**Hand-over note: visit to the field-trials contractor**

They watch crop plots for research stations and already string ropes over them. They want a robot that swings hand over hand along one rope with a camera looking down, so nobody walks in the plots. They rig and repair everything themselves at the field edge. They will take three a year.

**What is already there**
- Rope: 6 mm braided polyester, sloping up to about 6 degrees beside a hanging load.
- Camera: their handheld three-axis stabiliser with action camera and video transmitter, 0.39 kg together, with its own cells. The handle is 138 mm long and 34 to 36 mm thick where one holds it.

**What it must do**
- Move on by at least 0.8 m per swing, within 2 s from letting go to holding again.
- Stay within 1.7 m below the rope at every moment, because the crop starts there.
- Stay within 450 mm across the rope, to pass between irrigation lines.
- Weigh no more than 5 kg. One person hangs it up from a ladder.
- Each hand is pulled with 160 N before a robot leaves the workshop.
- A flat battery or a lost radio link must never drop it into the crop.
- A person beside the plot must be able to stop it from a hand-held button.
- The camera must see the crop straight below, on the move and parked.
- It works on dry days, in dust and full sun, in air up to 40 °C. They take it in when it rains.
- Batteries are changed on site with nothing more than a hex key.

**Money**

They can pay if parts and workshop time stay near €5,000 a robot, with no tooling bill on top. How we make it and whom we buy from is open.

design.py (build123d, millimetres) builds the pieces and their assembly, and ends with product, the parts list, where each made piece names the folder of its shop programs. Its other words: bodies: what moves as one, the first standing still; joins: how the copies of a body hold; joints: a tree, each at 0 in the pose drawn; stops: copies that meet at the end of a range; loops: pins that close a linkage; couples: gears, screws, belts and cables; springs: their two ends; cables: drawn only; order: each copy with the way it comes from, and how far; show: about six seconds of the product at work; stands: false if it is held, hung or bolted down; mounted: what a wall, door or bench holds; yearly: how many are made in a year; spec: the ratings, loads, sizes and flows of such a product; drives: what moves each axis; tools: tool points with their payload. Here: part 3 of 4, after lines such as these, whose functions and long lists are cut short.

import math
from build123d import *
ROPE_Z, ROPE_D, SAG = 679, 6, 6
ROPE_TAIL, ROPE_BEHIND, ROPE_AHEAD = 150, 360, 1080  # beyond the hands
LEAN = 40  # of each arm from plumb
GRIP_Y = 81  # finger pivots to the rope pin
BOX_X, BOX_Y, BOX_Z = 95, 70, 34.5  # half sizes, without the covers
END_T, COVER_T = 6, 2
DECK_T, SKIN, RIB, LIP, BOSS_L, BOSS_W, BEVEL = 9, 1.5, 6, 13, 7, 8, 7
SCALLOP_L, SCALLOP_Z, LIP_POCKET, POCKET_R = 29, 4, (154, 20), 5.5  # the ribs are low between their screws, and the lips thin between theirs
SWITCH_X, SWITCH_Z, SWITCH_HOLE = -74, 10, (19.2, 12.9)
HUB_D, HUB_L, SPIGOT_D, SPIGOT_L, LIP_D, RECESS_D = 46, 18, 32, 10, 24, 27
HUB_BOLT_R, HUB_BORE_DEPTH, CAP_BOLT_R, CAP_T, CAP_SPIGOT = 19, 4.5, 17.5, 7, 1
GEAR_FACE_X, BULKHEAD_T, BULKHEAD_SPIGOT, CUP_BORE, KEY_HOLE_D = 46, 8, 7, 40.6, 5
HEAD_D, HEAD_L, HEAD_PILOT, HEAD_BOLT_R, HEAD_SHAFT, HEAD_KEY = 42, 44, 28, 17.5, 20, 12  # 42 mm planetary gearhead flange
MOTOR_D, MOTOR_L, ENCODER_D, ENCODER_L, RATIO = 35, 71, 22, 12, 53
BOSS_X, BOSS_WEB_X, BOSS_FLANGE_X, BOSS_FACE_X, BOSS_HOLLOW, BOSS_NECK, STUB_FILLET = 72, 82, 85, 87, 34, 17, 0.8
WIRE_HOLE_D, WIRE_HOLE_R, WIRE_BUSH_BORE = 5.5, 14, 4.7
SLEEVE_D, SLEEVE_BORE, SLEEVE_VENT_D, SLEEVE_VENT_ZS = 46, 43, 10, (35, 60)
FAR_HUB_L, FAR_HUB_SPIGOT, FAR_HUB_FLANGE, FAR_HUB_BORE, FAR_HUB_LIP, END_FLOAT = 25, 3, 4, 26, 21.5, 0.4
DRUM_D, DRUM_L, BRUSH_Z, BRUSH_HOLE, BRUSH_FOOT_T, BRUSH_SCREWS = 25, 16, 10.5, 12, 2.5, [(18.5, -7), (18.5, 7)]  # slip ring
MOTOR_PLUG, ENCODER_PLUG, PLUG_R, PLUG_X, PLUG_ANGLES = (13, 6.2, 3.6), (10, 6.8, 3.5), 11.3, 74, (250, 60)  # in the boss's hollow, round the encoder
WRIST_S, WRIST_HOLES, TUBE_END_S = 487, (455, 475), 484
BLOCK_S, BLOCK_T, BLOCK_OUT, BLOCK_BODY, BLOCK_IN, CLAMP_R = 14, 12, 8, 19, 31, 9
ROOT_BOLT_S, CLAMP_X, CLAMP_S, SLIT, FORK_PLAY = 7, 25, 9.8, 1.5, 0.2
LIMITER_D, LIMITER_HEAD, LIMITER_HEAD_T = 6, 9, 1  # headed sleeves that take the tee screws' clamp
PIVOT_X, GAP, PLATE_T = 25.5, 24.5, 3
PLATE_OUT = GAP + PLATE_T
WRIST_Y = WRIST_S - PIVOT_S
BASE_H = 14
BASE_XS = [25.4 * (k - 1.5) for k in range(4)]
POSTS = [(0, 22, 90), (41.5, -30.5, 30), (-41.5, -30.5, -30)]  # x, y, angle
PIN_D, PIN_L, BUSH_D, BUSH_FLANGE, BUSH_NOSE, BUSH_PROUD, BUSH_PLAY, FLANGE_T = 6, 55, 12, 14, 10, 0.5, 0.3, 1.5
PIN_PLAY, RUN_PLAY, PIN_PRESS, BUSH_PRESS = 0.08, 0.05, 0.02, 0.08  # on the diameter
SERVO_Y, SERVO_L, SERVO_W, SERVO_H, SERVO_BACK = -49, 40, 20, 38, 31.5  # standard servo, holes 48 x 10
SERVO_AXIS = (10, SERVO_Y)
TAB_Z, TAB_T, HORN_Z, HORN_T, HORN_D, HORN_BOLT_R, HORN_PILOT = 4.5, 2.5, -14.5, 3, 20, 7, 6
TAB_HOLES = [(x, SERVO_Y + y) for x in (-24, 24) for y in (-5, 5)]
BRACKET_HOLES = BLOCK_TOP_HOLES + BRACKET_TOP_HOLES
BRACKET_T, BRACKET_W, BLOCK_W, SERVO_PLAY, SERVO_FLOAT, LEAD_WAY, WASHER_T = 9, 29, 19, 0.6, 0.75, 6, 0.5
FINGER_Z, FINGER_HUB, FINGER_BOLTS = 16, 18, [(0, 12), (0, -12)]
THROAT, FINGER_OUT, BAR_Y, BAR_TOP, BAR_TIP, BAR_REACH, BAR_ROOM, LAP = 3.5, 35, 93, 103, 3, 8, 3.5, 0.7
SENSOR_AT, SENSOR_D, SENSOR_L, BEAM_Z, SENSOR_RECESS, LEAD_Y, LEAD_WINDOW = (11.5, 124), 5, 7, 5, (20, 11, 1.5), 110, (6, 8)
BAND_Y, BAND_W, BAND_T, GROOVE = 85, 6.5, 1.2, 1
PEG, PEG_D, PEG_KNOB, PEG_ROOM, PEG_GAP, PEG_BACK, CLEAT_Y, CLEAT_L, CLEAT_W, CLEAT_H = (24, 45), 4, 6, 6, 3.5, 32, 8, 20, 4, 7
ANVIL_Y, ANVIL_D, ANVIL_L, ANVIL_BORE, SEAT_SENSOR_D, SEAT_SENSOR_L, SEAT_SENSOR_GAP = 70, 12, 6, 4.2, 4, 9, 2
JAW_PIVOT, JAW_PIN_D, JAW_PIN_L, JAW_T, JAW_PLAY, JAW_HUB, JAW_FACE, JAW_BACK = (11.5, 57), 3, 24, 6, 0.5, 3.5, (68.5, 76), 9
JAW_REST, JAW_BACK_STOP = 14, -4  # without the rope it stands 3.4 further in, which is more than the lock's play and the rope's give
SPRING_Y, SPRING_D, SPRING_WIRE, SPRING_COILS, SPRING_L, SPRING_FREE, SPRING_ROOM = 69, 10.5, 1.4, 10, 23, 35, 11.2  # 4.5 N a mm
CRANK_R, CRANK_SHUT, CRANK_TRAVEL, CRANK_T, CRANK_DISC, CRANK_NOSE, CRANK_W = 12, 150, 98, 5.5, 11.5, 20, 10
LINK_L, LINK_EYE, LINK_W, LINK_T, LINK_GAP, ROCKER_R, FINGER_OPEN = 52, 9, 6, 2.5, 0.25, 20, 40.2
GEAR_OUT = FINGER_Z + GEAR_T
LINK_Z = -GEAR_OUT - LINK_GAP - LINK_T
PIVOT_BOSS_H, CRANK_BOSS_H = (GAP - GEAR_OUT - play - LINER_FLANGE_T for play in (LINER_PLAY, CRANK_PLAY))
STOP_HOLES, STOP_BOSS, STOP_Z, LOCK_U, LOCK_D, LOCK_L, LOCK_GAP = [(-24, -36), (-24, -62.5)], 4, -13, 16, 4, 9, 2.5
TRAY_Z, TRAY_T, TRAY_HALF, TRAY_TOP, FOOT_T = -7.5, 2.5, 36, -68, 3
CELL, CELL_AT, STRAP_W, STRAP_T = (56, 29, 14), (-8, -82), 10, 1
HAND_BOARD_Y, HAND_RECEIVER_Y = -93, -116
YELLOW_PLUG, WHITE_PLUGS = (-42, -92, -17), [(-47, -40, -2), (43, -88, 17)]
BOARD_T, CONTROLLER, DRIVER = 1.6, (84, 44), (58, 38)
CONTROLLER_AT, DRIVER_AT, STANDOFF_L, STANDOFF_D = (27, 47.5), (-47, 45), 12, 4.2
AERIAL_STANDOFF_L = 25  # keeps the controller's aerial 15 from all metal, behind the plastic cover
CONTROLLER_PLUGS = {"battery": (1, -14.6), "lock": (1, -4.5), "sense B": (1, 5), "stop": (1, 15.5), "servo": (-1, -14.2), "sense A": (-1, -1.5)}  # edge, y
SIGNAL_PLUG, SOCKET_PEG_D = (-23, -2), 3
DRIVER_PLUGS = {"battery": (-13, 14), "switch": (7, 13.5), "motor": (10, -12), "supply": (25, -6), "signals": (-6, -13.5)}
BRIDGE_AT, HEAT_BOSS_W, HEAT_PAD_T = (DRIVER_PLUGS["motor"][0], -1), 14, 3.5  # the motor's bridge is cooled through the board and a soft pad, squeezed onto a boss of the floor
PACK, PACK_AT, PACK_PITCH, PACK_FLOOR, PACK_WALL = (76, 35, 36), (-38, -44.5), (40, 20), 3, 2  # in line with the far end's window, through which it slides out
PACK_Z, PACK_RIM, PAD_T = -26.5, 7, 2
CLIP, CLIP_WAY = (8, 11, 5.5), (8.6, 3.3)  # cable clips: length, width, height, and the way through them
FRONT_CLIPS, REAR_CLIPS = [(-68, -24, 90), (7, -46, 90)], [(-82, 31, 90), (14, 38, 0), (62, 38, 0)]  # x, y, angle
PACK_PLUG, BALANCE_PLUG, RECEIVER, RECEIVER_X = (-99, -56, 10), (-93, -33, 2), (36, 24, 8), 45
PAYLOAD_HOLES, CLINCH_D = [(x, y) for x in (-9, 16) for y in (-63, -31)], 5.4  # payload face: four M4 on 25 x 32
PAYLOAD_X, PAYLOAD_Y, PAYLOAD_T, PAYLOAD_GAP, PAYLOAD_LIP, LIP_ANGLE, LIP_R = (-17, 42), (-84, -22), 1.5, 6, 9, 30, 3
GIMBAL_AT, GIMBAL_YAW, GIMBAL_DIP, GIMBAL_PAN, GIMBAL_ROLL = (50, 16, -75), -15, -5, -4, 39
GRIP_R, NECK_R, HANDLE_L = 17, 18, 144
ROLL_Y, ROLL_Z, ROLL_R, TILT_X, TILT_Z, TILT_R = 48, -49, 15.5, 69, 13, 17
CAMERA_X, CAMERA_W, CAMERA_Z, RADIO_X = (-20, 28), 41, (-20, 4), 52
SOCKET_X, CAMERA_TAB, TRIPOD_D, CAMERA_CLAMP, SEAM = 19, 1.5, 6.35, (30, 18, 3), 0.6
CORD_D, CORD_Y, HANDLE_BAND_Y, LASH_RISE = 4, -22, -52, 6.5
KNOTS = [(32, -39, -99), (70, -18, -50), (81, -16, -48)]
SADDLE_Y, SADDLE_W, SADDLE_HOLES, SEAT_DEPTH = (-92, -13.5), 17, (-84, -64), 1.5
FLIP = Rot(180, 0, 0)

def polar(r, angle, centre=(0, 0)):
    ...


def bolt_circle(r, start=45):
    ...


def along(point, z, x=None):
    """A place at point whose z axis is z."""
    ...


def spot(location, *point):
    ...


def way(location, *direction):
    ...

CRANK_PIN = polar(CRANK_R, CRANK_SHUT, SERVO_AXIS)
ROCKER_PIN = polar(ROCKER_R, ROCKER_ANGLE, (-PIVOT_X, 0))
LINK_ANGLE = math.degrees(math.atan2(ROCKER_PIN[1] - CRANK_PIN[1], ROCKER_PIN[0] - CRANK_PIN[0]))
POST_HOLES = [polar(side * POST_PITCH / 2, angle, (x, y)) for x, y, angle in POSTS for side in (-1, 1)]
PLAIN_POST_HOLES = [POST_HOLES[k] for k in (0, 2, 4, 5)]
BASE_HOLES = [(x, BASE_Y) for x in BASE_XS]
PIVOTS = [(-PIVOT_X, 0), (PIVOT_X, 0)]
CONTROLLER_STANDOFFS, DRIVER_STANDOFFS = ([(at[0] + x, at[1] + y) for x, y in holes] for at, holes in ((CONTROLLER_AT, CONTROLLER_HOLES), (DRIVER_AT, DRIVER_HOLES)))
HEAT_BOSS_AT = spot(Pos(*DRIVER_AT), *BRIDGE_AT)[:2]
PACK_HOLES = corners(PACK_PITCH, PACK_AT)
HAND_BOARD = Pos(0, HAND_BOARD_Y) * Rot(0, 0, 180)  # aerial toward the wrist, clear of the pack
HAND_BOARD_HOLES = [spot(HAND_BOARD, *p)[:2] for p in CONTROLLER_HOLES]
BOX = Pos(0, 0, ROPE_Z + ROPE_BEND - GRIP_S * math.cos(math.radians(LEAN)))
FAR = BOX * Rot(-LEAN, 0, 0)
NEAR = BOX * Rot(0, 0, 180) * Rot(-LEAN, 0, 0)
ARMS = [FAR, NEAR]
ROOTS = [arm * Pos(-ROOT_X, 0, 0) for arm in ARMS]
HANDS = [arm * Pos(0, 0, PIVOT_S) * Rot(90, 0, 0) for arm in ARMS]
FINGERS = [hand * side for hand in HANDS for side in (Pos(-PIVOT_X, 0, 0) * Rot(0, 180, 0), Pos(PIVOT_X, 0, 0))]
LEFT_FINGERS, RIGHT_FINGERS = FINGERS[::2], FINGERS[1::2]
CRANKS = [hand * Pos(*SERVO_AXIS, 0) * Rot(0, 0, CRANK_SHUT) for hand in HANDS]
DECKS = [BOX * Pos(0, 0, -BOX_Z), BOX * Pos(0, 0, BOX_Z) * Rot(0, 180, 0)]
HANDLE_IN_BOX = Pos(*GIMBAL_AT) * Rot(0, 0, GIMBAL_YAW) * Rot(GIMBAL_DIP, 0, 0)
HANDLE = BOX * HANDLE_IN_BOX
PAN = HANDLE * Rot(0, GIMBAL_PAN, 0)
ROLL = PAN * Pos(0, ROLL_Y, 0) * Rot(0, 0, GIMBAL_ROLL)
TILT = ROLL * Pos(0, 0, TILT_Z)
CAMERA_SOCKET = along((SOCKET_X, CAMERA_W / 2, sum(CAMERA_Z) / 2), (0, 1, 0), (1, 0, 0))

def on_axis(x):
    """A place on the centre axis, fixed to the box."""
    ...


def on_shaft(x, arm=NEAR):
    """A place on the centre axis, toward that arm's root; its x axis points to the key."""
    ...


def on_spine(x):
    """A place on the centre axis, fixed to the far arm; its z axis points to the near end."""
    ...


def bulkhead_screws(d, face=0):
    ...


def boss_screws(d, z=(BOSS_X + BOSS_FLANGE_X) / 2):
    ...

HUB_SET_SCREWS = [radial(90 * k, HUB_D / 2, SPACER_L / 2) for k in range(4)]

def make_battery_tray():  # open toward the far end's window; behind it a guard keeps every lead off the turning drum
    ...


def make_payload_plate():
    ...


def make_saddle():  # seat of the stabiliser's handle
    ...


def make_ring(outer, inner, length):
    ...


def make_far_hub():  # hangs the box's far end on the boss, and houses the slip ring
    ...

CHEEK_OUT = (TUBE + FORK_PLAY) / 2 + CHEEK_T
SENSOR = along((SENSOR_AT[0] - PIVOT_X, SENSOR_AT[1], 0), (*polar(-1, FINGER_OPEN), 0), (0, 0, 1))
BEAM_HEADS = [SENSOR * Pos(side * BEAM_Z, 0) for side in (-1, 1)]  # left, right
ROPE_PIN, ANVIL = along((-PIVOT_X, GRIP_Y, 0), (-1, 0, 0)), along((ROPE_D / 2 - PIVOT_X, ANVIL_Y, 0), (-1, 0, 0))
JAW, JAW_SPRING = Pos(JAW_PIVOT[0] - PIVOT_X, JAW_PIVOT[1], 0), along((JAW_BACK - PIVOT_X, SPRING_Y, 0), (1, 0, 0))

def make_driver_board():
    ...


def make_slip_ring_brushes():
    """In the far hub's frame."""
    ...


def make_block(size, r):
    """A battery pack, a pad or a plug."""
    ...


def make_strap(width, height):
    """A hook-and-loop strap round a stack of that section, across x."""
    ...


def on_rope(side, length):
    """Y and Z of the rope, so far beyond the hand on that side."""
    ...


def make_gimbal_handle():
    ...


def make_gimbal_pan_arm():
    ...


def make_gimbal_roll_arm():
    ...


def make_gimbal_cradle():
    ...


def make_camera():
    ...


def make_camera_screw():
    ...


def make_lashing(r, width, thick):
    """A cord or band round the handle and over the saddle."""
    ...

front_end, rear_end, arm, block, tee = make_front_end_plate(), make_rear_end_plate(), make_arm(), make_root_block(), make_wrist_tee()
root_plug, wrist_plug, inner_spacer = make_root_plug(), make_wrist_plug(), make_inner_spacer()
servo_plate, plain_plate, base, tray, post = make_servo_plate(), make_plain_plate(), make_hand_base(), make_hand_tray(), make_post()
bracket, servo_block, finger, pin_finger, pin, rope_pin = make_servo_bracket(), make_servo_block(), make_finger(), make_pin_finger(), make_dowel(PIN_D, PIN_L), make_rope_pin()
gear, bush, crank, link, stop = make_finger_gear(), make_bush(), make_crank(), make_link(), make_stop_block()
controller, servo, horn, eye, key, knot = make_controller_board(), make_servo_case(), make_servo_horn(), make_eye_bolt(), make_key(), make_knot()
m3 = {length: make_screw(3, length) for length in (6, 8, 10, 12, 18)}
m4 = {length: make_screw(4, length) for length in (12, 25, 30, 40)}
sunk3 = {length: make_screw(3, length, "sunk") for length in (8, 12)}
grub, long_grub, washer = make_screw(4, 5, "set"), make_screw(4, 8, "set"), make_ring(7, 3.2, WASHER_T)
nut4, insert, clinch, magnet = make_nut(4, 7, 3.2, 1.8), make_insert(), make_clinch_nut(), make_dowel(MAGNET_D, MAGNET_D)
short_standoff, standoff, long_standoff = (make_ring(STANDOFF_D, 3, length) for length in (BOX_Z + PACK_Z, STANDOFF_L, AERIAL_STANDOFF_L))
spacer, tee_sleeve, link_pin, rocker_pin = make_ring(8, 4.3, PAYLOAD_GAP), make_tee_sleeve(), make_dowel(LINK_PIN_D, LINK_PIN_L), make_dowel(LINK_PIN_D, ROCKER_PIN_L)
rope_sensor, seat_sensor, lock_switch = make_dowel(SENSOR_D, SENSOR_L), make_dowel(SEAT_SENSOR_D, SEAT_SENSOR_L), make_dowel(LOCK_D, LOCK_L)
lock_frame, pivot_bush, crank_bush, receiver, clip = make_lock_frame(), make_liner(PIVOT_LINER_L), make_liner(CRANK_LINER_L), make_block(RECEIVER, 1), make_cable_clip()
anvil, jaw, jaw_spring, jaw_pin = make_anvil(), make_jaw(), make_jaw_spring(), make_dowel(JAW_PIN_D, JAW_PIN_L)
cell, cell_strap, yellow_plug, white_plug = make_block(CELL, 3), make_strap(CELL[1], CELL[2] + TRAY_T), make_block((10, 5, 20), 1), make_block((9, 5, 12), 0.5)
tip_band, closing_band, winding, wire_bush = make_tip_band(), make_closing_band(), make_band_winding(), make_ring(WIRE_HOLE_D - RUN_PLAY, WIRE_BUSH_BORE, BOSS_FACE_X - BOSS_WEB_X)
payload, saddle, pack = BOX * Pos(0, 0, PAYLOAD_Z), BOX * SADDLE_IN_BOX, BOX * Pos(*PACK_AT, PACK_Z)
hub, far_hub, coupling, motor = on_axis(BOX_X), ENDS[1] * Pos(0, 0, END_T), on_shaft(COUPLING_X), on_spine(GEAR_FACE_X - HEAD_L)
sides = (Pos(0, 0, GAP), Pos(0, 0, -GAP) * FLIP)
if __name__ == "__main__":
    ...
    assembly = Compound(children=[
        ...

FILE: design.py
        on_shaft(BOX_X + 1, FAR) * make_ring(DRUM_D, BOSS_NECK + RUN_PLAY, DRUM_L),  # Slip ring drum-1
        far_hub * make_slip_ring_brushes(),  # Slip ring brushes-1
        *[far_hub * Pos(*p, FAR_HUB_FLANGE + BRUSH_FOOT_T) * m3[6] for p in BRUSH_SCREWS],  # Brush screw
        far_hub * make_far_hub(),  # Far hub-1
        *[far_hub * Pos(*p, FAR_HUB_FLANGE) * m3[10] for p in bolt_circle(HUB_BOLT_R)],  # Far hub screw
        *[DECKS[0] * Pos(*p) * standoff for p in DRIVER_STANDOFFS],  # Board standoff
        *[DECKS[0] * Pos(*p) * long_standoff for p in CONTROLLER_STANDOFFS],  # Controller standoff
        DECKS[0] * Pos(*HEAT_BOSS_AT, DECK_T) * make_block((HEAT_BOSS_W, HEAT_BOSS_W, HEAT_PAD_T), 0.2),  # Thermal pad-1
        DECKS[0] * Pos(*DRIVER_AT, STANDOFF_L) * make_driver_board(),  # Driver board-1
        *[place * controller for place in (*(hand * HAND_BOARD for hand in HANDS), DECKS[0] * Pos(*CONTROLLER_AT, AERIAL_STANDOFF_L))],  # Controller board
        *[DECKS[0] * Pos(*p, z + BOARD_T) * m3[6] for points, z in ((DRIVER_STANDOFFS, STANDOFF_L), (CONTROLLER_STANDOFFS, AERIAL_STANDOFF_L)) for p in points],  # Box board screw
        *[DECKS[0] * Pos(*p) * short_standoff for p in PACK_HOLES],  # Tray standoff
        pack * make_battery_tray(),  # Battery tray-1
        *[BOX * Pos(*p, PACK_Z + PACK_FLOOR) * sunk3[8] for p in PACK_HOLES],  # Tray screw
        pack * Pos(0, 0, PACK_FLOOR) * make_block((*PACK[:2], PAD_T), 0.2),  # Battery pad-1
        pack * Pos(0, 0, PACK_FLOOR + PAD_T) * make_block(PACK, 3),  # Main battery-1
        pack * Pos(0, 0, (PACK_FLOOR + PAD_T + PACK[2]) / 2) * Rot(0, 0, 90) * make_strap(PACK[0], PACK[2] + PAD_T + PACK_FLOOR),  # Main battery strap-1
        BOX * Pos(*BALANCE_PLUG) * Pos(0, 0, -8.5) * make_block((8, 5, 17), 0.5),  # Balance plug-1
        *[DECKS[0] * Pos(*p, SKIN) * clinch for p in PAYLOAD_HOLES],  # Payload nut
        *[payload * Pos(*p, PAYLOAD_T) * spacer for p in PAYLOAD_HOLES],  # Payload spacer
        payload * make_payload_plate(),  # Payload plate-1
        *[payload * Pos(*p) * FLIP * m4[12] for p in PAYLOAD_HOLES],  # Payload screw
        saddle * make_saddle(),  # Saddle-1
        *[saddle * Pos(0, y) * insert for y in SADDLE_HOLES],  # Saddle insert
        *[saddle * Pos(0, y, PAYLOAD_T) * m3[6] for y in SADDLE_HOLES],  # Saddle screw
        HANDLE * make_gimbal_handle(),  # Gimbal handle-1
        PAN * make_gimbal_pan_arm(),  # Gimbal pan arm-1
        ROLL * make_gimbal_roll_arm(),  # Gimbal roll arm-1
        TILT * make_gimbal_cradle(),  # Gimbal cradle-1
        TILT * make_camera(),  # Camera-1
        TILT * CAMERA_SOCKET * Pos(0, 0, CAMERA_TAB) * make_camera_screw(),  # Camera screw-1
        TILT * Pos((CAMERA_X[1] + 2 + RADIO_X) / 2, 0, CAMERA_Z[0] + 6) * make_block((RADIO_X - CAMERA_X[1] - 2, 26, 19), 3),  # Video transmitter-1
        TILT * Pos(38, 0, CAMERA_Z[0] + 12.5) * make_strap(26, 25),  # Transmitter strap-1
        HANDLE * Pos(0, CORD_Y) * make_lashing(NECK_R, CORD_D, CORD_D),  # Lashing cord-1
        HANDLE * Pos(0, HANDLE_BAND_Y) * make_lashing(GRIP_R, 5, BAND_T),  # Lashing band-1
        *[BOX * Pos(*p) * Rot(70, 0, 20) * knot for p in KNOTS],  # Knot
        *[root * arm for root in ROOTS],  # Arm
        *[root * root_plug for root in ROOTS],  # Root plug
        *[a * Pos(0, 0, TUBE_END_S) * wrist_plug for a in ARMS],  # Wrist plug
        *[root * block for root in ROOTS],  # Root block
        *[root * along((0, -BLOCK_T, s), (0, -1, 0)) * m4[30] for root in ROOTS for s in (-ROOT_BOLT_S, ROOT_BOLT_S)],  # Root bolt
        *[root * along((0, BLOCK_T, s), (0, 1, 0)) * nut4 for root in ROOTS for s in (-ROOT_BOLT_S, ROOT_BOLT_S)],  # Root nut
        *[root * along((CLAMP_X, -CLAMP_R, CLAMP_S), (0, -1, 0)) * m4[25] for root in ROOTS],  # Clamp bolt
        *[root * along((CLAMP_X, CLAMP_R, CLAMP_S), (0, 1, 0)) * nut4 for root in ROOTS],  # Clamp nut
        *[root * along((-BLOCK_OUT, 0, 0), (-1, 0, 0), (0, 0, 1)) * eye for root in ROOTS],  # Eye bolt
        *[hand * Pos(0, WRIST_Y) * tee for hand in HANDS],  # Wrist tee
        *[a * along((-CHEEK_OUT, 0, s), (-1, 0, 0)) * m4[25] for a in ARMS for s in WRIST_HOLES],  # Wrist bolt
        *[a * along((CHEEK_OUT, 0, s), (1, 0, 0)) * nut4 for a in ARMS for s in WRIST_HOLES],  # Wrist nut
        *[hand * Pos(0, WRIST_Y) * base for hand in HANDS],  # Hand base
        *[hand * Pos(*p) * side * insert for hand in HANDS for side in sides for p in BASE_HOLES],  # Base insert
        *[hand * Pos(*p) * side * Pos(0, 0, PLATE_T) * m3[8] for hand in HANDS for side in sides for p in BASE_HOLES],  # Base screw
        *[hand * tray for hand in HANDS],  # Hand tray
        *[hand * along((x, WRIST_Y + BASE_H + FOOT_T, 0), (0, 1, 0)) * tee_sleeve for hand in HANDS for x in BASE_XS],  # Tee sleeve
        *[hand * along((x, WRIST_Y + BASE_H + FOOT_T + LIMITER_HEAD_T, 0), (0, 1, 0)) * m3[18] for hand in HANDS for x in BASE_XS],  # Tee screw
        *[hand * Pos(*p) * insert for hand in HANDS for p in HAND_BOARD_HOLES],  # Tray insert
        *[hand * Pos(*p, BOARD_T) * m3[6] for hand in HANDS for p in HAND_BOARD_HOLES],  # Hand board screw
        *[hand * Pos(*CELL_AT, TRAY_Z - CELL[2]) * cell for hand in HANDS],  # Hand battery
        *[hand * Pos(*CELL_AT, TRAY_Z + (TRAY_T - CELL[2]) / 2) * cell_strap for hand in HANDS],  # Hand battery strap
        *[place * yellow_plug for place in (*(hand * Pos(*YELLOW_PLUG) * Rot(90, 0, 0) * Rot(0, 0, 90) for hand in HANDS), BOX * Pos(*PACK_PLUG) * FLIP)],  # Battery plug
        *[hand * Pos(*p) * Rot(90, 0, 0) * Rot(0, 0, 90) * white_plug for hand in HANDS for p in WHITE_PLUGS],  # Lead plug
        *[hand * Pos(0, 0, GAP) * servo_plate for hand in HANDS],  # Servo plate
        *[hand * Pos(0, 0, -PLATE_OUT) * plain_plate for hand in HANDS],  # Plain plate
        *[hand * Pos(x, y) * Rot(0, 0, angle) * post for hand in HANDS for x, y, angle in POSTS],  # Post
        *[hand * Pos(*p) * side * Pos(0, 0, PLATE_T) * m3[8] for hand in HANDS for side, holes in zip(sides, (POST_HOLES, PLAIN_POST_HOLES)) for p in holes],  # Post screw
        *[hand * Pos(*p, GAP) * bush for hand in HANDS for p in PIVOTS],  # Bush
        *[hand * Pos(0, 0, -GAP) * lock_frame for hand in HANDS],  # Lock frame

        *[hand * Pos(*p, PIVOT_BOSS_H - GAP) * pivot_bush for hand in HANDS for p in PIVOTS],  # Pivot bush
        *[hand * Pos(*SERVO_AXIS, CRANK_BOSS_H - GAP) * crank_bush for hand in HANDS],  # Crank bush
        *[hand * bracket for hand in HANDS],  # Servo bracket
        *[hand * servo_block for hand in HANDS],  # Servo block
        *[hand * place * insert for hand in HANDS for place in [Pos(*p, GAP) for p in BRACKET_HOLES] + [Pos(*p, TAB_Z) * FLIP for p in TAB_HOLES]],  # Bracket insert
        *[hand * Pos(*p, PLATE_OUT) * washer for hand in HANDS for p in BRACKET_HOLES],  # Bracket washer
        *[hand * Pos(*p, PLATE_OUT + WASHER_T) * m3[8] for hand in HANDS for p in BRACKET_HOLES],  # Bracket screw
        *[hand * servo for hand in HANDS],  # Servo case
        *[place * horn for place in CRANKS],  # Servo horn
        *[hand * Pos(*p, TAB_Z - TAB_T) * FLIP * m3[8] for hand in HANDS for p in TAB_HOLES],  # Servo screw
        *[place * Pos(0, 0, HORN_Z - CRANK_T) * crank for place in CRANKS],  # Crank
        *[place * Pos(0, y, HORN_Z - CRANK_T) * FLIP * sunk3[8] for place in CRANKS for y in (-HORN_BOLT_R, HORN_BOLT_R)],  # Crank screw
        *[place * along((LOCK_U, CRANK_W / 2, HORN_Z - CRANK_T / 2), (0, -1, 0)) * magnet for place in CRANKS],  # Lock magnet
        *[hand * Pos(*CRANK_PIN, LINK_Z) * Rot(0, 0, LINK_ANGLE) * link for hand in HANDS],  # Link
        *[hand * Pos(*CRANK_PIN, LINK_Z) * link_pin for hand in HANDS],  # Link pin
        *[hand * Pos(*ROCKER_PIN, LINK_Z) * rocker_pin for hand in HANDS],  # Rocker pin
        *[hand * stop for hand in HANDS],  # Stop block
        *[hand * Pos(*p) * sides[1] * insert for hand in HANDS for p in STOP_HOLES],  # Stop insert
        *[hand * Pos(*p, -PLATE_OUT) * FLIP * m3[8] for hand in HANDS for p in STOP_HOLES],  # Stop screw
        *[place * along((LOCK_U, CRANK_W / 2 + LOCK_GAP, HORN_Z - CRANK_T / 2), (0, 1, 0)) * lock_switch for place in CRANKS],  # Lock switch
        *[place * finger for place in RIGHT_FINGERS],  # Finger
        *[place * pin_finger for place in LEFT_FINGERS],  # Pin finger
        *[hand * Pos(*p) * face * Pos(0, 0, FINGER_Z) * gear for hand in HANDS for p in PIVOTS for face in (Rot(), FLIP)],  # Finger gear
        *[hand * Pos(*p) * face * Pos(*FINGER_BOLTS[0], GEAR_OUT) * m4[40] for hand in HANDS for p in PIVOTS for face in (Rot(), FLIP)],  # Finger bolt
        *[hand * Pos(*p, -PIN_L / 2) * pin for hand in HANDS for p in PIVOTS],  # Finger pin
        *[place * ROPE_PIN * rope_pin for place in LEFT_FINGERS],  # Rope pin
        *[place * ANVIL * anvil for place in LEFT_FINGERS],  # Anvil
        *[place * ANVIL * Pos(0, 0, -SEAT_SENSOR_GAP - SEAT_SENSOR_L) * seat_sensor for place in LEFT_FINGERS],  # Seat sensor
        *[place * JAW * Pos(0, 0, -JAW_T / 2) * jaw for place in RIGHT_FINGERS],  # Jaw
        *[place * JAW * Pos(0, 0, FINGER_Z - JAW_PIN_L) * jaw_pin for place in RIGHT_FINGERS],  # Jaw pin
        *[place * JAW_SPRING * jaw_spring for place in RIGHT_FINGERS],  # Jaw spring
        *[place * head * Pos(0, 0, -SENSOR_L) * rope_sensor for place, head in zip(FINGERS, 2 * BEAM_HEADS)],  # Rope sensor
        *[place * Pos(0, BAND_Y) * tip_band for place in FINGERS],  # Tip band
        *[place * Pos(FINGER_HUB, CLEAT_Y) * winding for place in FINGERS],  # Band winding
        *[hand * Pos(0, PEG[1]) * closing_band for hand in HANDS],  # Closing band
    ])


# ======== Order of assembly
PX, NX, PY, NY, PZ, NZ = (1, 0, 0), (-1, 0, 0), (0, 1, 0), (0, -1, 0), (0, 0, 1), (0, 0, -1)


def of(name, count=1, k=0):
    """The k-th lot of count copies."""
    return [f"{name}-{k * count + i + 1}" for i in range(count)]


def put(copies, frame=None, side=None, travel=20):
    return {"put": copies, "from": way(frame, *side), "travel": travel} if frame else {"put": copies}


def wind(copies, how="wound"):
    return {"put": copies, "in_place": how}


def group(name, steps, frame, side, travel):
    return [{"group": name, "steps": steps}, put([f"@{name}"], frame, side, travel)]


def all_in(steps):
    return [c for step in steps for c in (all_in(step["steps"]) if "group" in step else step["put"]) if c[0] != "@"]


def bearing(name, k=0):
    return of(f"{name} outer ring", 1, k) + of(f"{name} inner ring", 1, k)


def finger_steps(n):
    k, right = divmod(n, 2)
    hand, finger, name = HANDS[k], FINGERS[n], ("far", "near")[k]
    if right:
        steps = [put(of("Finger", 1, k)), put(of("Jaw spring", 1, k), finger, NX, 35), put(of("Jaw", 1, k), finger, NX, 25), put(of("Jaw pin", 1, k), finger, PZ, 30)]
        lower_gear = [put(of("Finger gear", 1, 2 * n + 1), hand, NZ, 15)]
    else:
        anvil = [put(of("Anvil", 1, k)), put(of("Seat sensor", 1, k), finger, PX, 10)]
        steps = [put(of("Pin finger", 1, k)), *group(f"{name} anvil", anvil, finger, NX, 15), put(of("Rope pin", 1, k), finger, NX, 30)]
        lower_gear = [put(of("Finger gear", 1, 2 * n + 1), hand, NZ, 15), put(of("Rocker pin", 1, k), hand, PZ, 50)]
    return [*steps, put(of("Rope sensor", 1, n), finger * SENSOR, PZ, 10), put(of("Finger pin", 1, n), hand, PZ, 50), put(of("Finger gear", 1, 2 * n), hand, PZ, 15), *lower_gear,
            put(of("Finger bolt", 1, 2 * n), hand, PZ, 50), put(of("Finger bolt", 1, 2 * n + 1), hand, NZ, 50), wind(of("Tip band", 1, n)), put(of("Band winding", 1, n), finger, PX, 10)]


def hand_steps(k):
    hand, crank, name = HANDS[k], CRANKS[k], ("far", "near")[k]
    ends = [step for i, (piece, side) in enumerate((("Servo block", NX), ("Servo bracket", PX))) for step in group(
        f"{name} {piece.lower()}", [put(of(piece, 1, k)), put(of("Bracket insert", 2, 4 * k + i), hand, PZ, 10), put(of("Bracket insert", 2, 4 * k + 2 + i), hand, NZ, 10)], hand, side, 15)]
    lever = [put(of("Crank", 1, k)), put(of("Link pin", 1, k), hand, NZ, 10), put(of("Lock magnet", 1, k), crank, PY, 10)]
    servo = [put(of("Servo case", 1, k) + of("Servo horn", 1, k)), *ends, put(of("Servo screw", 4, k), hand, NZ, 30), *group(f"{name} crank", lever, hand, NZ, 10), put(of("Crank screw", 2, k), hand, NZ)]
    base = [put(of("Hand base", 1, k)), put(of("Base insert", 4, 2 * k), hand, PZ, 10), put(of("Base insert", 4, 2 * k + 1), hand, NZ, 10), put(of("Wrist tee", 1, k), hand, NY),
            put(of("Hand tray", 1, k), hand, PY), put(of("Tee sleeve", 4, k), hand, PY, 15), put(of("Tee screw", 4, k), hand, PY, 22), put(of("Tray insert", 4, k), hand, PZ, 30),
            put(of("Controller board", 1, k), hand, PZ, 30), put(of("Hand board screw", 4, k), hand, PZ, 35), put(of("Hand battery", 1, k), hand, NZ, 25), wind(of("Hand battery strap", 1, k))]
    fingers = finger_steps(2 * k) + group(f"{name} right finger", finger_steps(2 * k + 1), hand, PX, 30) + [wind(of("Closing band", 1, k))]
    frame = [put(of("Lock frame", 1, k)), put(of("Pivot bush", 2, k) + of("Crank bush", 1, k), hand, PZ, 10)]
    lid = [put(of("Plain plate", 1, k)), *group(f"{name} lock frame", frame, hand, PZ, 10), put(of("Stop receiver", 1, k), hand, PZ, 10),
           *group(f"{name} stop", [put(of("Stop block", 1, k)), put(of("Stop insert", 2, k), hand, NZ, 10), put(of("Lock switch", 1, k), crank, NY, 30)], hand, PZ, 10), put(of("Stop screw", 2, k), hand, NZ)]
    return [put(of("Servo plate", 1, k)), put(of("Bush", 2, k), hand, NZ, 10), *group(f"{name} servo", servo, hand, NZ, 20),
            put(of("Post", 3, k), hand, NZ, 60), put(of("Post screw", 10, k)[:6], hand, PZ), *group(f"{name} base", base, hand, NY, 30), put(of("Base screw", 4, 2 * k), hand, PZ),
            *group(f"{name} fingers", fingers, hand, NZ, 60), put(of("Link", 1, k), hand, NZ), *group(f"{name} lid", lid, hand, NZ, 25),
            put(of("Base screw", 4, 2 * k + 1) + of("Post screw", 10, k)[6:], hand, NZ), put(of("Bracket washer", 4, k), hand, PZ, 10), put(of("Bracket screw", 4, k), hand, PZ),
            put(of("Battery plug", 1, k) + of("Lead plug", 1, 2 * k), hand, NX), put(of("Lead plug", 1, 2 * k + 1), hand, PX)]


def arm_steps(k):
    arm, name = ARMS[k], ("far", "near")[k]
    steps = [put(of("Arm", 1, k)), put(of("Root plug", 1, k), arm, NZ, 35), put(of("Wrist plug", 1, k), arm, PZ, 45), put(of("Root block", 1, k), arm, PX),
             put(of("Root bolt", 2, k) + of("Clamp bolt", 1, k), arm, NY, 40), put(of("Root nut", 2, k) + of("Clamp nut", 1, k), arm, PY),
             *group(f"{name} hand", hand_steps(k), arm, PZ, 50), put(of("Wrist bolt", 2, k), arm, NX, 35), put(of("Wrist nut", 2, k), arm, PX)]
    return [put(of("Key", 1, k), arm, NZ, 10), *group(f"{name} arm", steps, arm, NX, 30), put(of("Eye bolt", 1, k), arm, NX, 30)]


def radially(name, frame, places):
    return [put(of(name, 1, k), frame * place, PZ) for k, place in enumerate(places)]


GEARMOTOR = ["Gearhead case-1", "Gearhead output-1", "Motor case-1", "Motor rotor-1", "Encoder-1"]
GIMBAL = ["Gimbal handle-1", "Gimbal pan arm-1", "Gimbal roll arm-1", "Gimbal cradle-1"]
HUB_STEPS = [put(["Hub-1"]), put(bearing("Bearing"), BOX, PX, 30), put(["Outer spacer-1", "Inner spacer-1"], BOX, PX, 25), put(bearing("Bearing", 1), BOX, PX),
             *radially("Hub set screw", on_axis(BOX_X), HUB_SET_SCREWS), *group("shaft", [put(["Output shaft-1"]), put(["Key-3"], NEAR, NZ, 10)], BOX, NX, 70)]
BOSS_STEPS = [put(["Fixed boss-1"]), put(of("Wire bush", 2), BOX, PX), put(["Slip ring drum-1"], BOX, NX, 55), put(bearing("Far bearing"), BOX, NX, 35)]
SPINE_STEPS = [put(GEARMOTOR), put(["Motor bulkhead-1"], BOX, PX, 30), put(of("Gearhead screw", 4), BOX, PX, 50), put(["Coupling-1"], BOX, PX, 40), put(bearing("Near bearing"), BOX, PX, 10),
               put(["Drive sleeve-1"], BOX, NX, 140), *radially("Bulkhead screw", on_spine(GEAR_FACE_X), bulkhead_screws(SLEEVE_D)),
               put(["Motor plug-1", "Encoder plug-1"], BOX, NX),  # plugged in front of the sleeve's mouth; the slack coils up as the boss goes home
               *group("boss", BOSS_STEPS, BOX, NX, 20), *radially("Boss screw", on_shaft(0, FAR), boss_screws(SLEEVE_D))]
DRIVE_STEPS = [put(["Front end plate-1"]), put(["Rear end plate-1"], BOX, PY, 10), *group("hub", HUB_STEPS, BOX, PX, 30), put(of("Hub screw", 4), BOX, PX, 65),
               put(["Inner spacer-2"], BOX, PX, 40), put(["Hub cap-1"], BOX, PX, 40), put(of("Cap screw", 4), BOX, PX, 40),
               put(["Damper cup-1"], BOX, NX, 25), *group("spine", SPINE_STEPS, BOX, NX, 25), put(of("Coupling screw", 2), on_shaft(0), NY, 25)]
PAYLOAD_STEPS = [put(["Saddle-1"]), put(of("Saddle insert", 2), BOX, PZ, 10), put(["Payload plate-1"], BOX, PZ, 10), put(of("Saddle screw", 2), BOX, PZ), put(of("Payload spacer", 4), BOX, PZ, 10)]
BOX_STEPS = [
    put(["Front floor-1"]), put(of("Payload nut", 4), BOX, PZ, 12), put(of("Tray standoff", 4), BOX, NZ),
    *group("rear floor", [put(["Rear floor-1"]), put(of("Board standoff", 4) + of("Controller standoff", 4), BOX, NZ, 30)], BOX, PY, 10), put(of("Seam screw", 5), BOX, NY, 80),
    put(of("Cable clip", len(FRONT_CLIPS + REAR_CLIPS)), BOX, PZ), put(["Thermal pad-1"], BOX, PZ),
    put(["Driver board-1", "Controller board-3"], BOX, PZ), put(of("Box board screw", 8), BOX, PZ), put(["Battery tray-1"], BOX, PZ, 30), put(of("Tray screw", 4), BOX, PZ),
    put(["Battery pad-1"], BOX, PZ), *group("drive", DRIVE_STEPS, BOX, PZ, 75),
    *group("top", [put(["Front top-1"]), put(["Rear top-1"], BOX, PY, 10), put(of("Seam screw", 5, 1), BOX, NY, 80)], BOX, PZ, 20),
    put(of("End screw", 2) + of("Flush end screw", 2), BOX, PX), put(["Front end plate-2"], BOX, NX, 60), put(["Rear end plate-2"], BOX, NX, 60),
    put(["Far hub-1"], BOX, NX, 55), put(of("Far hub screw", 4), BOX, NX, 65), put(["Slip ring brushes-1"], BOX, PY, 15), put(of("Brush screw", 2), BOX, NX, 55),
    put(of("End screw", 2, 1) + of("Flush end screw", 2, 1), BOX, NX), *group("front cover", [put(["Front cover-1"]), put(["Stop receiver-3"], BOX, PY, 10)], BOX, NY, 15), put(of("Cover screw", 4), BOX, NY),
    put(["Rear cover-1"], BOX, PY, 10), put(["Main switch-1"], BOX, PY, 25), put(of("Cover screw", 4, 1), BOX, PY),
    put(["Main battery-1"], BOX, NX, 100), wind(["Main battery strap-1"]), put(["Battery plug-3", "Balance plug-1"], BOX, NX),
    *group("payload plate", PAYLOAD_STEPS, BOX, NZ, 15), put(of("Payload screw", 4), BOX, NZ, 35),
    *group("gimbal", [put(GIMBAL), put(["Camera-1"], TILT, NX, 25), put(["Camera screw-1"], TILT, PY, 10), put(["Video transmitter-1"], TILT, PZ, 30), wind(["Transmitter strap-1"])], BOX, NZ, 30),
    wind(["Lashing cord-1"], "tied"), wind(["Lashing band-1"]), wind(of("Knot", len(KNOTS)), "tied")]
ORDER = [*BOX_STEPS, *arm_steps(0), *arm_steps(1), wind(["Rope-1"], "threaded")]

# ======== What moves as one
MOVING = {"rotor": ["Motor rotor-1"], "pan arm": ["Gimbal pan arm-1"], "roll arm": ["Gimbal roll arm-1"], "cradle": ["Gimbal cradle-1", "Camera-1", "Camera screw-1", "Video transmitter-1", "Transmitter strap-1"]}
JOINTS, JOINS, LOOPS, COUPLES, SPRINGS, STOPS, DRIVES, CABLES = [], [], [], [], [], [], [], []


def hinge(name, on, moves, frame, at, axis, **more):
    JOINTS.append({"name": name, "type": "hinge", "on": on, "moves": moves, "at": spot(frame, *at), "axis": way(frame, *axis), **more})


def lead(d, colours, spread, *runs):
    """Wires side by side, spread apart, through runs of (body, frame, points)."""
    for k, colour in enumerate(colours):
        shift = Vector(spread) * (k - (len(colours) - 1) / 2)
        stations = [(body, Vector(spot(frame, *(Vector(p) + shift)))) for body, frame, points in runs for p in points]
        chords = [(b[1] - a[1]).normalized() for a, b in zip(stations, stations[1:])]
        ways = [(before + after).normalized() for before, after in zip(chords[:1] + chords, chords + chords[-1:])]
        CABLES.append({"d": d, "finish": colour, "through": [[body, list(p), list(w)] for (body, p), w in zip(stations, ways)]})


def into(plug, board, rise=10):
    """The last of a lead, straight down into an upright socket of the board that lies there."""
    return [spot(board, *plug, BOARD_T + z) for z in (rise, 2)]


def sideways(board):
    """The last of each lead, into the sockets at a controller's edges."""
    return {name: [spot(board, edge * (CONTROLLER[0] / 2 + x), y, BOARD_T + 3) for x in (8, -2)] for name, (edge, y) in CONTROLLER_PLUGS.items()}


hinge("swing", "rope", "far link", HANDS[0], (0, GRIP_Y, 0), PX, range=[-5, 2 * LEAN + SAG], slack=True, holds_by="load", after={"near crank": -CRANK_TRAVEL, "centre": 100})
hinge("centre", "far link", "near link", BOX, (BOX_X, 0, 0), PX, range=[0, 360 - 4 * LEAN], after={"near crank": -CRANK_TRAVEL})
hinge("rotor", "far link", "rotor", BOX, (GEAR_FACE_X - HEAD_L, 0, 0), PX)
hinge("box", "far link", "box", BOX, (0, 0, 0), PX, holds_by="load")  # hangs by its payload's weight; a swing tilts it 45 degrees at 180 a second at most, and the damper stills it in 0.8 s
# The stabiliser stands parked. At work (WORK) its roll motor lies beside the camera, on the swing's axis; the box's controller sets its angles by a lead.
# With the handle level and the lens down, pan lies in line with tilt: so pan is held still, and roll and tilt alone, which stay square to the lens, keep it plumb (see aim).
WORK = {"pan": -86, "roll": 46, "tilt": 90}
hinge("pan", "box", "pan arm", HANDLE, (0, -6, 0), PY, range=[-100, 45], after={"roll": WORK["roll"]})
hinge("roll", "pan arm", "roll arm", ROLL, (0, 0, ROLL_Z), PZ, range=[-10, 105])
hinge("tilt", "roll arm", "cradle", TILT, (TILT_X, 0, 0), PX, range=[-90, 180], after={"roll": WORK["roll"], "pan": WORK["pan"]})
COUPLES.append({"follows": "rotor", "drive": "centre", "ratio": RATIO, "between": ["Motor rotor-1", "Gearhead output-1"], "unit": True})
DRIVES.append({"joint": "centre", "by": ["Motor case-1", "Motor rotor-1"], "rated": 4.5, "peak": 5.3, "speed": 610})  # 0.1 N m x 53 x 0.85; the bridge chops at 4 A
DRIVES += [{"joint": joint, "by": GIMBAL[i:i + 2], "rated": rated, "peak": 2 * rated, "speed": 180} for i, (joint, rated) in enumerate((("pan", 0.08), ("roll", 0.06), ("tilt", 0.06)))]
JOINS += [[c, "Front floor-1", "press"] for c in of("Payload nut", 4) + of("Tray standoff", 4)] + [[c, "Rear floor-1", "press"] for c in of("Board standoff", 4) + of("Controller standoff", 4)]
JOINS += [[c, "Saddle-1", "press"] for c in of("Saddle insert", 2)] + [[c, "Hub-1", "press"] for c in of("Bearing outer ring", 2)] + [[c, "Output shaft-1", "press"] for c in of("Bearing inner ring", 2)]
JOINS += [["Near bearing outer ring-1", "Motor bulkhead-1", "press"], ["Far bearing inner ring-1", "Fixed boss-1", "press"], *([c, "Fixed boss-1", "glue"] for c in ("Slip ring drum-1", *of("Wire bush", 2)))]
JOINS += [[c, held, "tie"] for c, pair in {"Lashing cord-1": ("Saddle-1", "Gimbal handle-1"), "Lashing band-1": ("Saddle-1", "Gimbal handle-1"), "Main battery strap-1": ("Battery tray-1", "Main battery-1"),
                                           "Transmitter strap-1": ("Gimbal cradle-1", "Video transmitter-1")}.items() for held in pair]
JOINS += [["Battery pad-1", "Battery tray-1", "glue"], ["Thermal pad-1", "Rear floor-1", "glue"], ["Stop receiver-3", "Front cover-1", "glue"], ["Main switch-1", "Rear cover-1", "snap"], ["Damper cup-1", "Hub-1", "glue"]]
JOINS += [[f"Cable clip-{k}", floor, "glue"] for k, floor in enumerate(["Front floor-1"] * len(FRONT_CLIPS) + ["Rear floor-1"] * len(REAR_CLIPS), 1)]

for k, side in enumerate(("far", "near")):
    hand, link = HANDS[k], f"{side} link"
    one = lambda name: of(name, 1, k)[0]
    MOVING[f"{side} crank"] = [one("Servo horn"), one("Crank"), one("Lock magnet"), one("Link pin"), *of("Crank screw", 2, k)]
    MOVING[f"{side} lock link"] = [one("Link")]
    MOVING[f"{side} jaw"] = [one("Jaw")]
    MOVING[f"{side} left finger"] = all_in(finger_steps(2 * k))
    MOVING[f"{side} right finger"] = [c for c in all_in(finger_steps(2 * k + 1)) if c != one("Jaw")]
    hinge(f"{side} crank", link, f"{side} crank", hand, (*SERVO_AXIS, HORN_Z), PZ, range=[-CRANK_TRAVEL, 0])
    hinge(f"{side} lock link", f"{side} crank", f"{side} lock link", hand, (*CRANK_PIN, -GEAR_OUT - 1), PZ)
    hinge(f"{side} left finger", link, f"{side} left finger", hand, (*PIVOTS[0], 0), PZ, range=[0, FINGER_OPEN])
    hinge(f"{side} right finger", link, f"{side} right finger", hand, (*PIVOTS[1], 0), PZ, range=[-FINGER_OPEN, 0])
    hinge(f"{side} jaw", f"{side} right finger", f"{side} jaw", RIGHT_FINGERS[k] * JAW, (0, 0, 0), PZ, range=[JAW_BACK_STOP, JAW_REST], holds_by="load",
          after={f"{side} crank": -CRANK_TRAVEL})  # the rope holds it back against its spring
    STOPS += [{"joint": f"{side} jaw", "at": at, "between": [one("Jaw"), one("Finger")]} for at in (JAW_BACK_STOP, JAW_REST)]
    SPRINGS.append({"copy": one("Jaw spring"), "from": [f"{side} jaw", spot(hand, JAW_BACK, SPRING_Y, 0)], "to": [f"{side} right finger", spot(hand, JAW_BACK + SPRING_L, SPRING_Y, 0)]})
    LOOPS.append({"between": [f"{side} lock link", f"{side} left finger"], "at": spot(hand, *ROCKER_PIN, -GEAR_OUT - 1), "axis": way(hand, *PZ)})
    COUPLES.append({"follows": f"{side} right finger", "drive": f"{side} left finger", "ratio": -1, "between": [of("Finger gear", 4, k)[3], of("Finger gear", 4, k)[1]]})
    STOPS.append({"joint": f"{side} crank", "at": 0, "between": [one("Crank"), one("Stop block")]})
    SPRINGS.append({"copy": one("Closing band"), "from": [f"{side} left finger", spot(hand, -PEG[0], PEG[1], 0)], "to": [f"{side} right finger", spot(hand, *PEG, 0)]})
    DRIVES.append({"joint": f"{side} crank", "by": [one("Servo case"), one("Servo horn")], "rated": 1, "peak": 2, "speed": 700})
    JOINS += [[c, one(host), "press"] for name, count, host in (("Base insert", 8, "Hand base"), ("Tray insert", 4, "Hand tray"), ("Stop insert", 2, "Stop block")) for c in of(name, count, k)]
    JOINS += [[c, one(host), "press"] for i, host in enumerate(2 * ("Servo block", "Servo bracket")) for c in of("Bracket insert", 2, 4 * k + i)]
    JOINS += [[c, one(host), "press"] for name, host in (("Bush", "Servo plate"), ("Pivot bush", "Lock frame")) for c in of(name, 2, k)]
    JOINS += [[one(a), one(b), how] for a, b, how in (("Root plug", "Arm", "glue"), ("Wrist plug", "Arm", "glue"), ("Lock magnet", "Crank", "glue"), ("Lock switch", "Stop block", "glue"),
                                                      ("Hand battery strap", "Hand tray", "tie"), ("Hand battery strap", "Hand battery", "tie"), ("Crank bush", "Lock frame", "press"),
                                                      ("Rope pin", "Pin finger", "glue"), ("Anvil", "Pin finger", "glue"), ("Seat sensor", "Anvil", "glue"), ("Jaw pin", "Finger", "glue"),
                                                      ("Lock frame", "Plain plate", "glue"), ("Stop receiver", "Plain plate", "glue"), ("Link pin", "Crank", "press"))]
    JOINS += [[one("Rocker pin"), of("Finger gear", 4, k)[1], "press"], *([*of("Finger pin", 1, n), gear, "press"] for n in (2 * k, 2 * k + 1) for gear in of("Finger gear", 2, n))]
    for n, finger in enumerate((one("Pin finger"), one("Finger")), 2 * k):
        JOINS += [[*of(name, 1, n), finger, how] for name, how in (("Rope sensor", "glue"), ("Tip band", "glue"), ("Band winding", "tie"))]

# Rails and leads; none runs from one arm to the other, and the three controllers talk by radio.
#   Box, 18.5 V pack, 4 A peak on copper for 6 A: 1 mm2 through the XT30 plug in the far window, in clips and under the guard to the driver, its 5 A fuse, the main switch and the bridge,
#     which chops at 4 A; 0.5 mm2 through the slip ring and a keyed plug to the motor; 0.33 mm2 to the controller. The pack is charged outside the robot, by its two plugs.
#   Box, 3.3 V, 1 A, from the controller: the absolute encoder through the slip ring and a keyed plug on "sense A", the stabiliser's commands on "servo",
#     and on "signals" the bridge's two inputs, its current, its fault and the stop latch.
#   Each hand, 7.4 V pack for 15 A; the servo takes 5.1 A at stall: 0.5 mm2 through the XT30 plug and Micro-Fit sockets for 7 A, by the controller's 6.3 A fuse and its switching transistor.
#   Each hand, 3.3 V, 1 A, from its controller's converter, which works down to 4.75 V: the beam's receiver on "sense A", the seat sensor and the beam's sender on "sense B", the lock switch on "lock".
#     The beam starts the closing, and the crank locks once the rope is in its seat; a hand may open only while the other reports both its lock and its rope.
#   Stop: the box and each hand have a receiver of their own on "stop", all three paired with one hand-held button. The button, a lost link or 20 ms without the heartbeat clears a latch on
#     that controller, which tells its microcontroller, and which only the start button sets again. In a hand the latch cuts the servo's supply, and a locked hand stays locked.
#     In the box it puts the bridge to sleep and drops a relay, as a fault of the bridge does too, which brakes the motor on 3.3 ohm: 3.2 A in a swing, 4.1 A from full speed.
#   Stabiliser, camera and transmitter run on their own cells.
TAN, ORANGE, TEAL = "#d8c0a0 rubber", "#f04a14 plastic", "#4fd0c0 plastic"
PAIR = ["#c8202c plastic", "black plastic"]
TRIPLE, QUAD = [*PAIR, "white plastic"], [*PAIR, "white plastic", "yellow plastic"]
for k, side in enumerate(("far", "near")):
    hand, link = HANDS[k], f"{side} link"
    board = sideways(HAND_BOARD)
    into_plug = lambda plug, length: [(plug[0], plug[1] + 3, plug[2]), (plug[0], plug[1] - length / 2, plug[2])]
    out_of_plug = lambda plug, length: [(plug[0], plug[1] - length / 2, plug[2]), (plug[0], plug[1] - length - 1, plug[2])]
    down_finger = [(*polar(SENSOR_L, FINGER_OPEN, SENSOR_AT), BEAM_Z), (20, 128.5, 4), (23.5, 122, 2), (28, 112.5, 0), (FINGER_OUT - 2, LEAD_Y, 0), (39, LEAD_Y, 0),
                   (45, 103, 0), (40, 89, 0), (38, 62, 0), (46, 36, 0)]
    heavy, light = (1.8, PAIR, (0, 1.5, 2)), (1.2, TRIPLE, (0, 0.7, 1.2))
    lead(*heavy, (link, hand, [(CELL_AT[0] - CELL[0] / 2, -73, -15), (-41, -73.5, -15), (-46, -80, -16), *into_plug(YELLOW_PLUG, 20)]))
    lead(*heavy, (link, hand, [*out_of_plug(YELLOW_PLUG, 20), (-46, -122, -14), (-55, -118, -7), (-61, -102, -3), (-59, -85, 2), *board["battery"]]))
    lead(1.8, TRIPLE, (0, 1.6, 1.1), (link, hand, [(SERVO_L / 2, SERVO_Y, 20), (31, SERVO_Y, 20), (45, -53, 13), (58, -62, 0), (60, -75, 1), *board["servo"]]))
    hanging = [(45, -118, 6), (48, -140, -14), (50, -165, -26), (50, -188, -30), (49, -176, -42), (48, -146, -30), (50, -120, -8)] if side == "far" else [(47, -112, 12), (54, -112, 5)]
    lead(*light, (f"{side} right finger", hand, down_finger), (link, hand, [(61, 14, -4), (62, -16, -8), (55, -45, -2), (47, -72, 14), *into_plug(WHITE_PLUGS[1], 12)]))
    lead(*light, (link, hand, [*out_of_plug(WHITE_PLUGS[1], 12), *hanging, (56, -98, 3), *board["sense A"]]))
    outward = [(-47, -75, 12), (-48, -105, 16), (-52, -134, 14), (-60, -148, 10), (-66, -128, 10)] if side == "far" else [(-48, -70, 10), (-47, -100, 15), (-53, -114, 12)]
    to_plug = [(-55, 14, 11), (-55, -14, 11), (-51, -28, 1), *into_plug(WHITE_PLUGS[0], 12)]
    lead(1.2, PAIR, light[2], (f"{side} left finger", hand, [(-x, y, z) for x, y, z in down_finger]), (link, hand, to_plug))
    from_seat = [(-x, ANVIL_Y, 0) for x in (ROPE_D / 2 + SEAT_SENSOR_GAP + SEAT_SENSOR_L, FINGER_OUT - 2, FINGER_OUT + 2)]
    lead(0.8, TRIPLE, (0, 0, 0.8), (f"{side} left finger", hand, [*from_seat, (-42, 63, 2), (-44, 47, 3), (-51, 34, 6)]), (link, hand, [(x - 2, y, z) for x, y, z in to_plug[:3]] + to_plug[3:]))
    lead(*light, (link, hand, [*out_of_plug(WHITE_PLUGS[0], 12), *outward, (-57, -104, 6), *board["sense B"]]))
    lead(1, TRIPLE, (1, 0.5, 0), (link, hand, [spot(Pos(*SERVO_AXIS) * Rot(0, 0, CRANK_SHUT), LOCK_U, CRANK_W / 2 + v, HORN_Z - CRANK_T / 2) for v in (LOCK_GAP + LOCK_L, 14)]
                                  + [(-16, -62, -11), (-19, -65, -2), (-26, -68, 9), (-40, -72, 17), (-53, -79, 15), (-55, -87, 8), *board["lock"]]))
    lead(0.8, QUAD, (0, 0.9, 0), (link, hand, [(-RECEIVER[0] / 2, HAND_RECEIVER_Y - 4, -20), (-30, -124, -19), (-44, -128, -8), (-53, -120, 1), *board["stop"]]))
lead(1.2, PAIR, (0, 0, 1.3), ("cradle", TILT, [(8, CAMERA_W / 2, 1), (9, 25, 1), (26, 26, 1), (44, 22, 0), (47, 13, -1)]))  # video to the transmitter

DRIVER_IN_BOX, CONTROLLER_IN_BOX = Pos(*DRIVER_AT, STANDOFF_L - BOX_Z), Pos(*CONTROLLER_AT, AERIAL_STANDOFF_L - BOX_Z)
driver, control = {name: into(plug, DRIVER_IN_BOX, 14) for name, plug in DRIVER_PLUGS.items()}, sideways(CONTROLLER_IN_BOX)
PACK_END, BRUSH_X, BRUSH_TOP = PACK_AT[0] - PACK[0] / 2, -BOX_X - BRUSH_Z, SPIGOT_D / 2 + 4.3
CLIP_Z, DUCT_Z = SKIN + CLIP[2] / 2 - BOX_Z, (SCALLOP_Z - BOX_Z + PACK_Z) / 2


def clipped(clip, aside=0):
    """Both ends of a lead's way through a cable clip."""
    x, y, angle = clip
    return [spot(Pos(x, y, CLIP_Z) * Rot(0, 0, angle), end * CLIP[0] / 2, aside, 0) for end in (-1, 1)]


for d, colours, spread, points in (  # in the box and at its far end
        (2.4, PAIR, (0, 2.5, 0), [(PACK_END, -56, 9), (-82, -56, 13), (-90, -56, 21), (-98, -56, 18), (*PACK_PLUG[:2], PACK_PLUG[2] - 10)]),
        (2.4, PAIR, (2.6, 0, 0), [(*PACK_PLUG[:2], PACK_PLUG[2] - z) for z in (10, 21)] + [(-97, -54, -20), (-87, -50, -27.5), (-75, -42, -30), *clipped(FRONT_CLIPS[0]), (-67, -8, DUCT_Z), (-67, 8, DUCT_Z),
                                                                                          (-73, 17, -29.5), *clipped(REAR_CLIPS[0]), (-82, 45, -26), (-82, 52, -13), (-77, 54, -3), (-68, 55, 1), (-61, 58, -1), *driver["battery"]]),
        (1.2, PAIR + 2 * PAIR[::-1], (0, 0, 1.6), [(PACK_END, *BALANCE_PLUG[1:]), BALANCE_PLUG]),
        (2.4, PAIR[:1] * 2, (3.5, 0, 0), [(SWITCH_X, BOX_Y + COVER_T - 17, SWITCH_Z), (-73, 48, 14), (-63, 41, 22), (-48, 45, 21), (-41, 56, 8), *driver["switch"]]),
        (1.5, PAIR, (0, 0, 1.7), [(BRUSH_X + 3, BRUSH_TOP, 0), (BRUSH_X + 3, 30, 0), (-99, 38, 2), (-90, 40, 5), (-76, 36, 9), (-56, 34, 10), (-42, 33, 5), *driver["motor"]]),
        (0.8, QUAD, (0, 0, 0.9), [(BRUSH_X - 3, BRUSH_TOP, 0), (BRUSH_X - 3, 34, 0), (-102, 43, 4), (-90, 44, 8), (-60, 45, 9), (-38, 46, 1), *control["sense A"]]),
        (1.7, PAIR, (0, 1.8, 0), [*driver["supply"][::-1], (-19, 39, -11.5), (-12, 39, -14), (-3, 37, -26), *clipped(REAR_CLIPS[1], -2.2), *clipped(REAR_CLIPS[2], -2.2), (78, 35, -26), (85, 34, -13), *control["battery"]]),
        (1, QUAD + PAIR, (1.1, 0, 0), [*driver["signals"][::-1], (-51, 36, 2), (-42, 39, 14), (-18, 42, 20), (-4, 44, 13), *into(SIGNAL_PLUG, CONTROLLER_IN_BOX)]),
        (0.8, QUAD, (0.7, -0.7, 0), [(RECEIVER_X - RECEIVER[0] / 2, -66, 0), (18, -65, -4), (9, -60, -21), *clipped(FRONT_CLIPS[1]), (4, -26, -30), (-9, -15, -29.5), (-12, -7, DUCT_Z), (-12, 8, DUCT_Z), (-11, 24, -29.5),
                                     (-4, 38, -30), *clipped(REAR_CLIPS[1], 2), *clipped(REAR_CLIPS[2], 2), (78, 46, -26), (85, 58, -14), *control["stop"]]),
        (1.7, PAIR, (1.3, 1.3, 0), [*control["servo"][::-1], (-27, 33, -9), (-21, 29.5, -14.5), (-12, 25, -22), (-2, 19, -27.5), (0, 15, -34), (4, 3, -49), *(spot(HANDLE_IN_BOX, -x, -33, z) for x, z in ((30, 7), (NECK_R, 0)))])):
    lead(d, colours, spread, ("box", BOX, points))
# From the slip ring's drum through the boss, and by way of its plug three quarters round the encoder: 65 mm of slack, so that the boss can be drawn off and the plugs parted.
MOTOR_END = HEAD_L + MOTOR_L - GEAR_FACE_X
FROM_DRUM = [(10.5, 0, BOX_X + 1), (11, 0, 92), (WIRE_HOLE_R, 0, BOSS_FACE_X), (WIRE_HOLE_R, 0, BOSS_WEB_X)]  # radius, angle from its hole, place along the axis
for d, colours, hole, plug, end in ((1.5, PAIR, 90, PLUG_ANGLES[0], [(14, 235, 74), (14, 260, 73), (14, 275, MOTOR_END)]),
                                    (0.8, QUAD, 270, PLUG_ANGLES[1] + 360, [(14, 215, 73.5), (14.5, 250, 72), (ENCODER_D / 2 - 1.5, 275, 72)])):
    turn = plug - hole
    to_plug, from_plug = ([(PLUG_R + 2.5, turn + a, PLUG_X) for a in angles] for angles in ((-25, -3), (3, 25)))
    coil = [(14, 25, 78.5), (14, 60, 78), (14, 95, 76)]
    for k, colour in enumerate(colours):
        aside = d * (k - (len(colours) - 1) / 2)
        for run in (FROM_DRUM + coil + to_plug, from_plug + end):
            lead(d, [colour], (0, 0, 0), ("far link", on_shaft(0, FAR), [(*polar(r + aside, hole + a), z) for r, a, z in run]))
for points in ([(52, -20, -93), (42, -32, -94), (34, -37, -93.5), KNOTS[0], (32, -40, -107)], [KNOTS[0], (24, -44, -101)],  # loose ends of the lashing
               [(60, -13, -54), KNOTS[1], KNOTS[2], (86, -16, -48)], [KNOTS[1], (73, -6, -43), (83, 4, -39)], [(17, -64, -50), (28, -60, -48.5), (40, -56, -47)]):
    lead(CORD_D, [ORANGE], (0, 0, 0), ("box", BOX, points))

for side, length in ((-1, ROPE_BEHIND), (1, ROPE_AHEAD)):  # the rope runs on toward its posts
    lead(ROPE_D, [TEAL], (0, 0, 0), ("rope", Pos(0, 0, ROPE_Z), [(0, *on_rope(side, s)) for s in (ROPE_TAIL, length)]))

LOOSE = [c for copies in MOVING.values() for c in copies]
NEAR_LINK = [c for c in all_in(arm_steps(1)) if c not in LOOSE] + ["Output shaft-1", "Key-3", "Coupling-1", "Gearhead output-1", *of("Coupling screw", 2), *of("Inner spacer", 2), *of("Bearing inner ring", 2)]
FAR_LINK = [c for c in all_in(arm_steps(0) + SPINE_STEPS) if c not in [*LOOSE, *NEAR_LINK, "Near bearing inner ring-1", "Far bearing outer ring-1"]]
BOX_BODY = [c for c in all_in(BOX_STEPS) if c not in LOOSE + NEAR_LINK + FAR_LINK]


def aim(sway):
    """Roll and tilt that keep the lens plumb when the box has swayed."""
    pan = Rot(sway, 0, 0) * HANDLE_IN_BOX * Rot(0, GIMBAL_PAN + WORK["pan"], 0)
    x, y, z = way(pan.inverse(), 0, 0, -1)
    return {"roll": round(math.degrees(math.atan2(-x, y)) - GIMBAL_ROLL, 1), "tilt": round(math.degrees(math.acos(-z)), 1)}


def grasp(side, shut):
    """The two halves of a hand's opening or shutting; the jaw comes out to its stop while the rope is away."""
    halves = ((0.5, 0), (0, 0)) if shut else ((0.5, 0), (1, JAW_REST))
    return [{f"{side} crank": -share * CRANK_TRAVEL, f"{side} jaw": jaw} for share, jaw in halves]


def stride(back):
    """The near hand lets go, swings under the far one in 1.1 s and catches the rope, and the box comes to rest."""
    moves, catch = [{"move": half, "seconds": 0.15, "steady": True} for half in grasp("near", False)], grasp("near", True)
    for swing, centre, sway, seconds, more in ((0.15, 0.19, -10, 0.27, {}), (0.42, 0.62, 5, 0.27, {}), (0.8, 0.92, 11, 0.27, {}), (1, 1, 43, 0.27, {}),
                                               (1, 1, 30, 0.14, catch[0]), (1, 1, 17, 0.14, catch[1]), (1, 1, -6, 0.27, {}), (1, 1, 0, 0.3, {})):  # shares of the two joints' ways
        swing, centre, sway = (1 - swing, 1 - centre, -sway) if back else (swing, centre, sway)
        swing *= 2 * LEAN + SAG
        moves.append({"move": {"swing": swing, "centre": centre * (360 - 4 * LEAN), "box": sway - swing, **aim(sway), **more}, "seconds": seconds, "steady": True})
    return moves


# ======== Pieces
ALU, BRIGHT, MATT, STEEL = "aluminium 6061-T6", "aluminium", "#b9c0c6 anodised aluminium", "stainless steel"
GREY, BLACK, BLACK_ALU, HARD = "#9aa1a8 plastic", "black plastic", "#1c1c1e anodised aluminium", "#3a3c40 hard anodised aluminium"
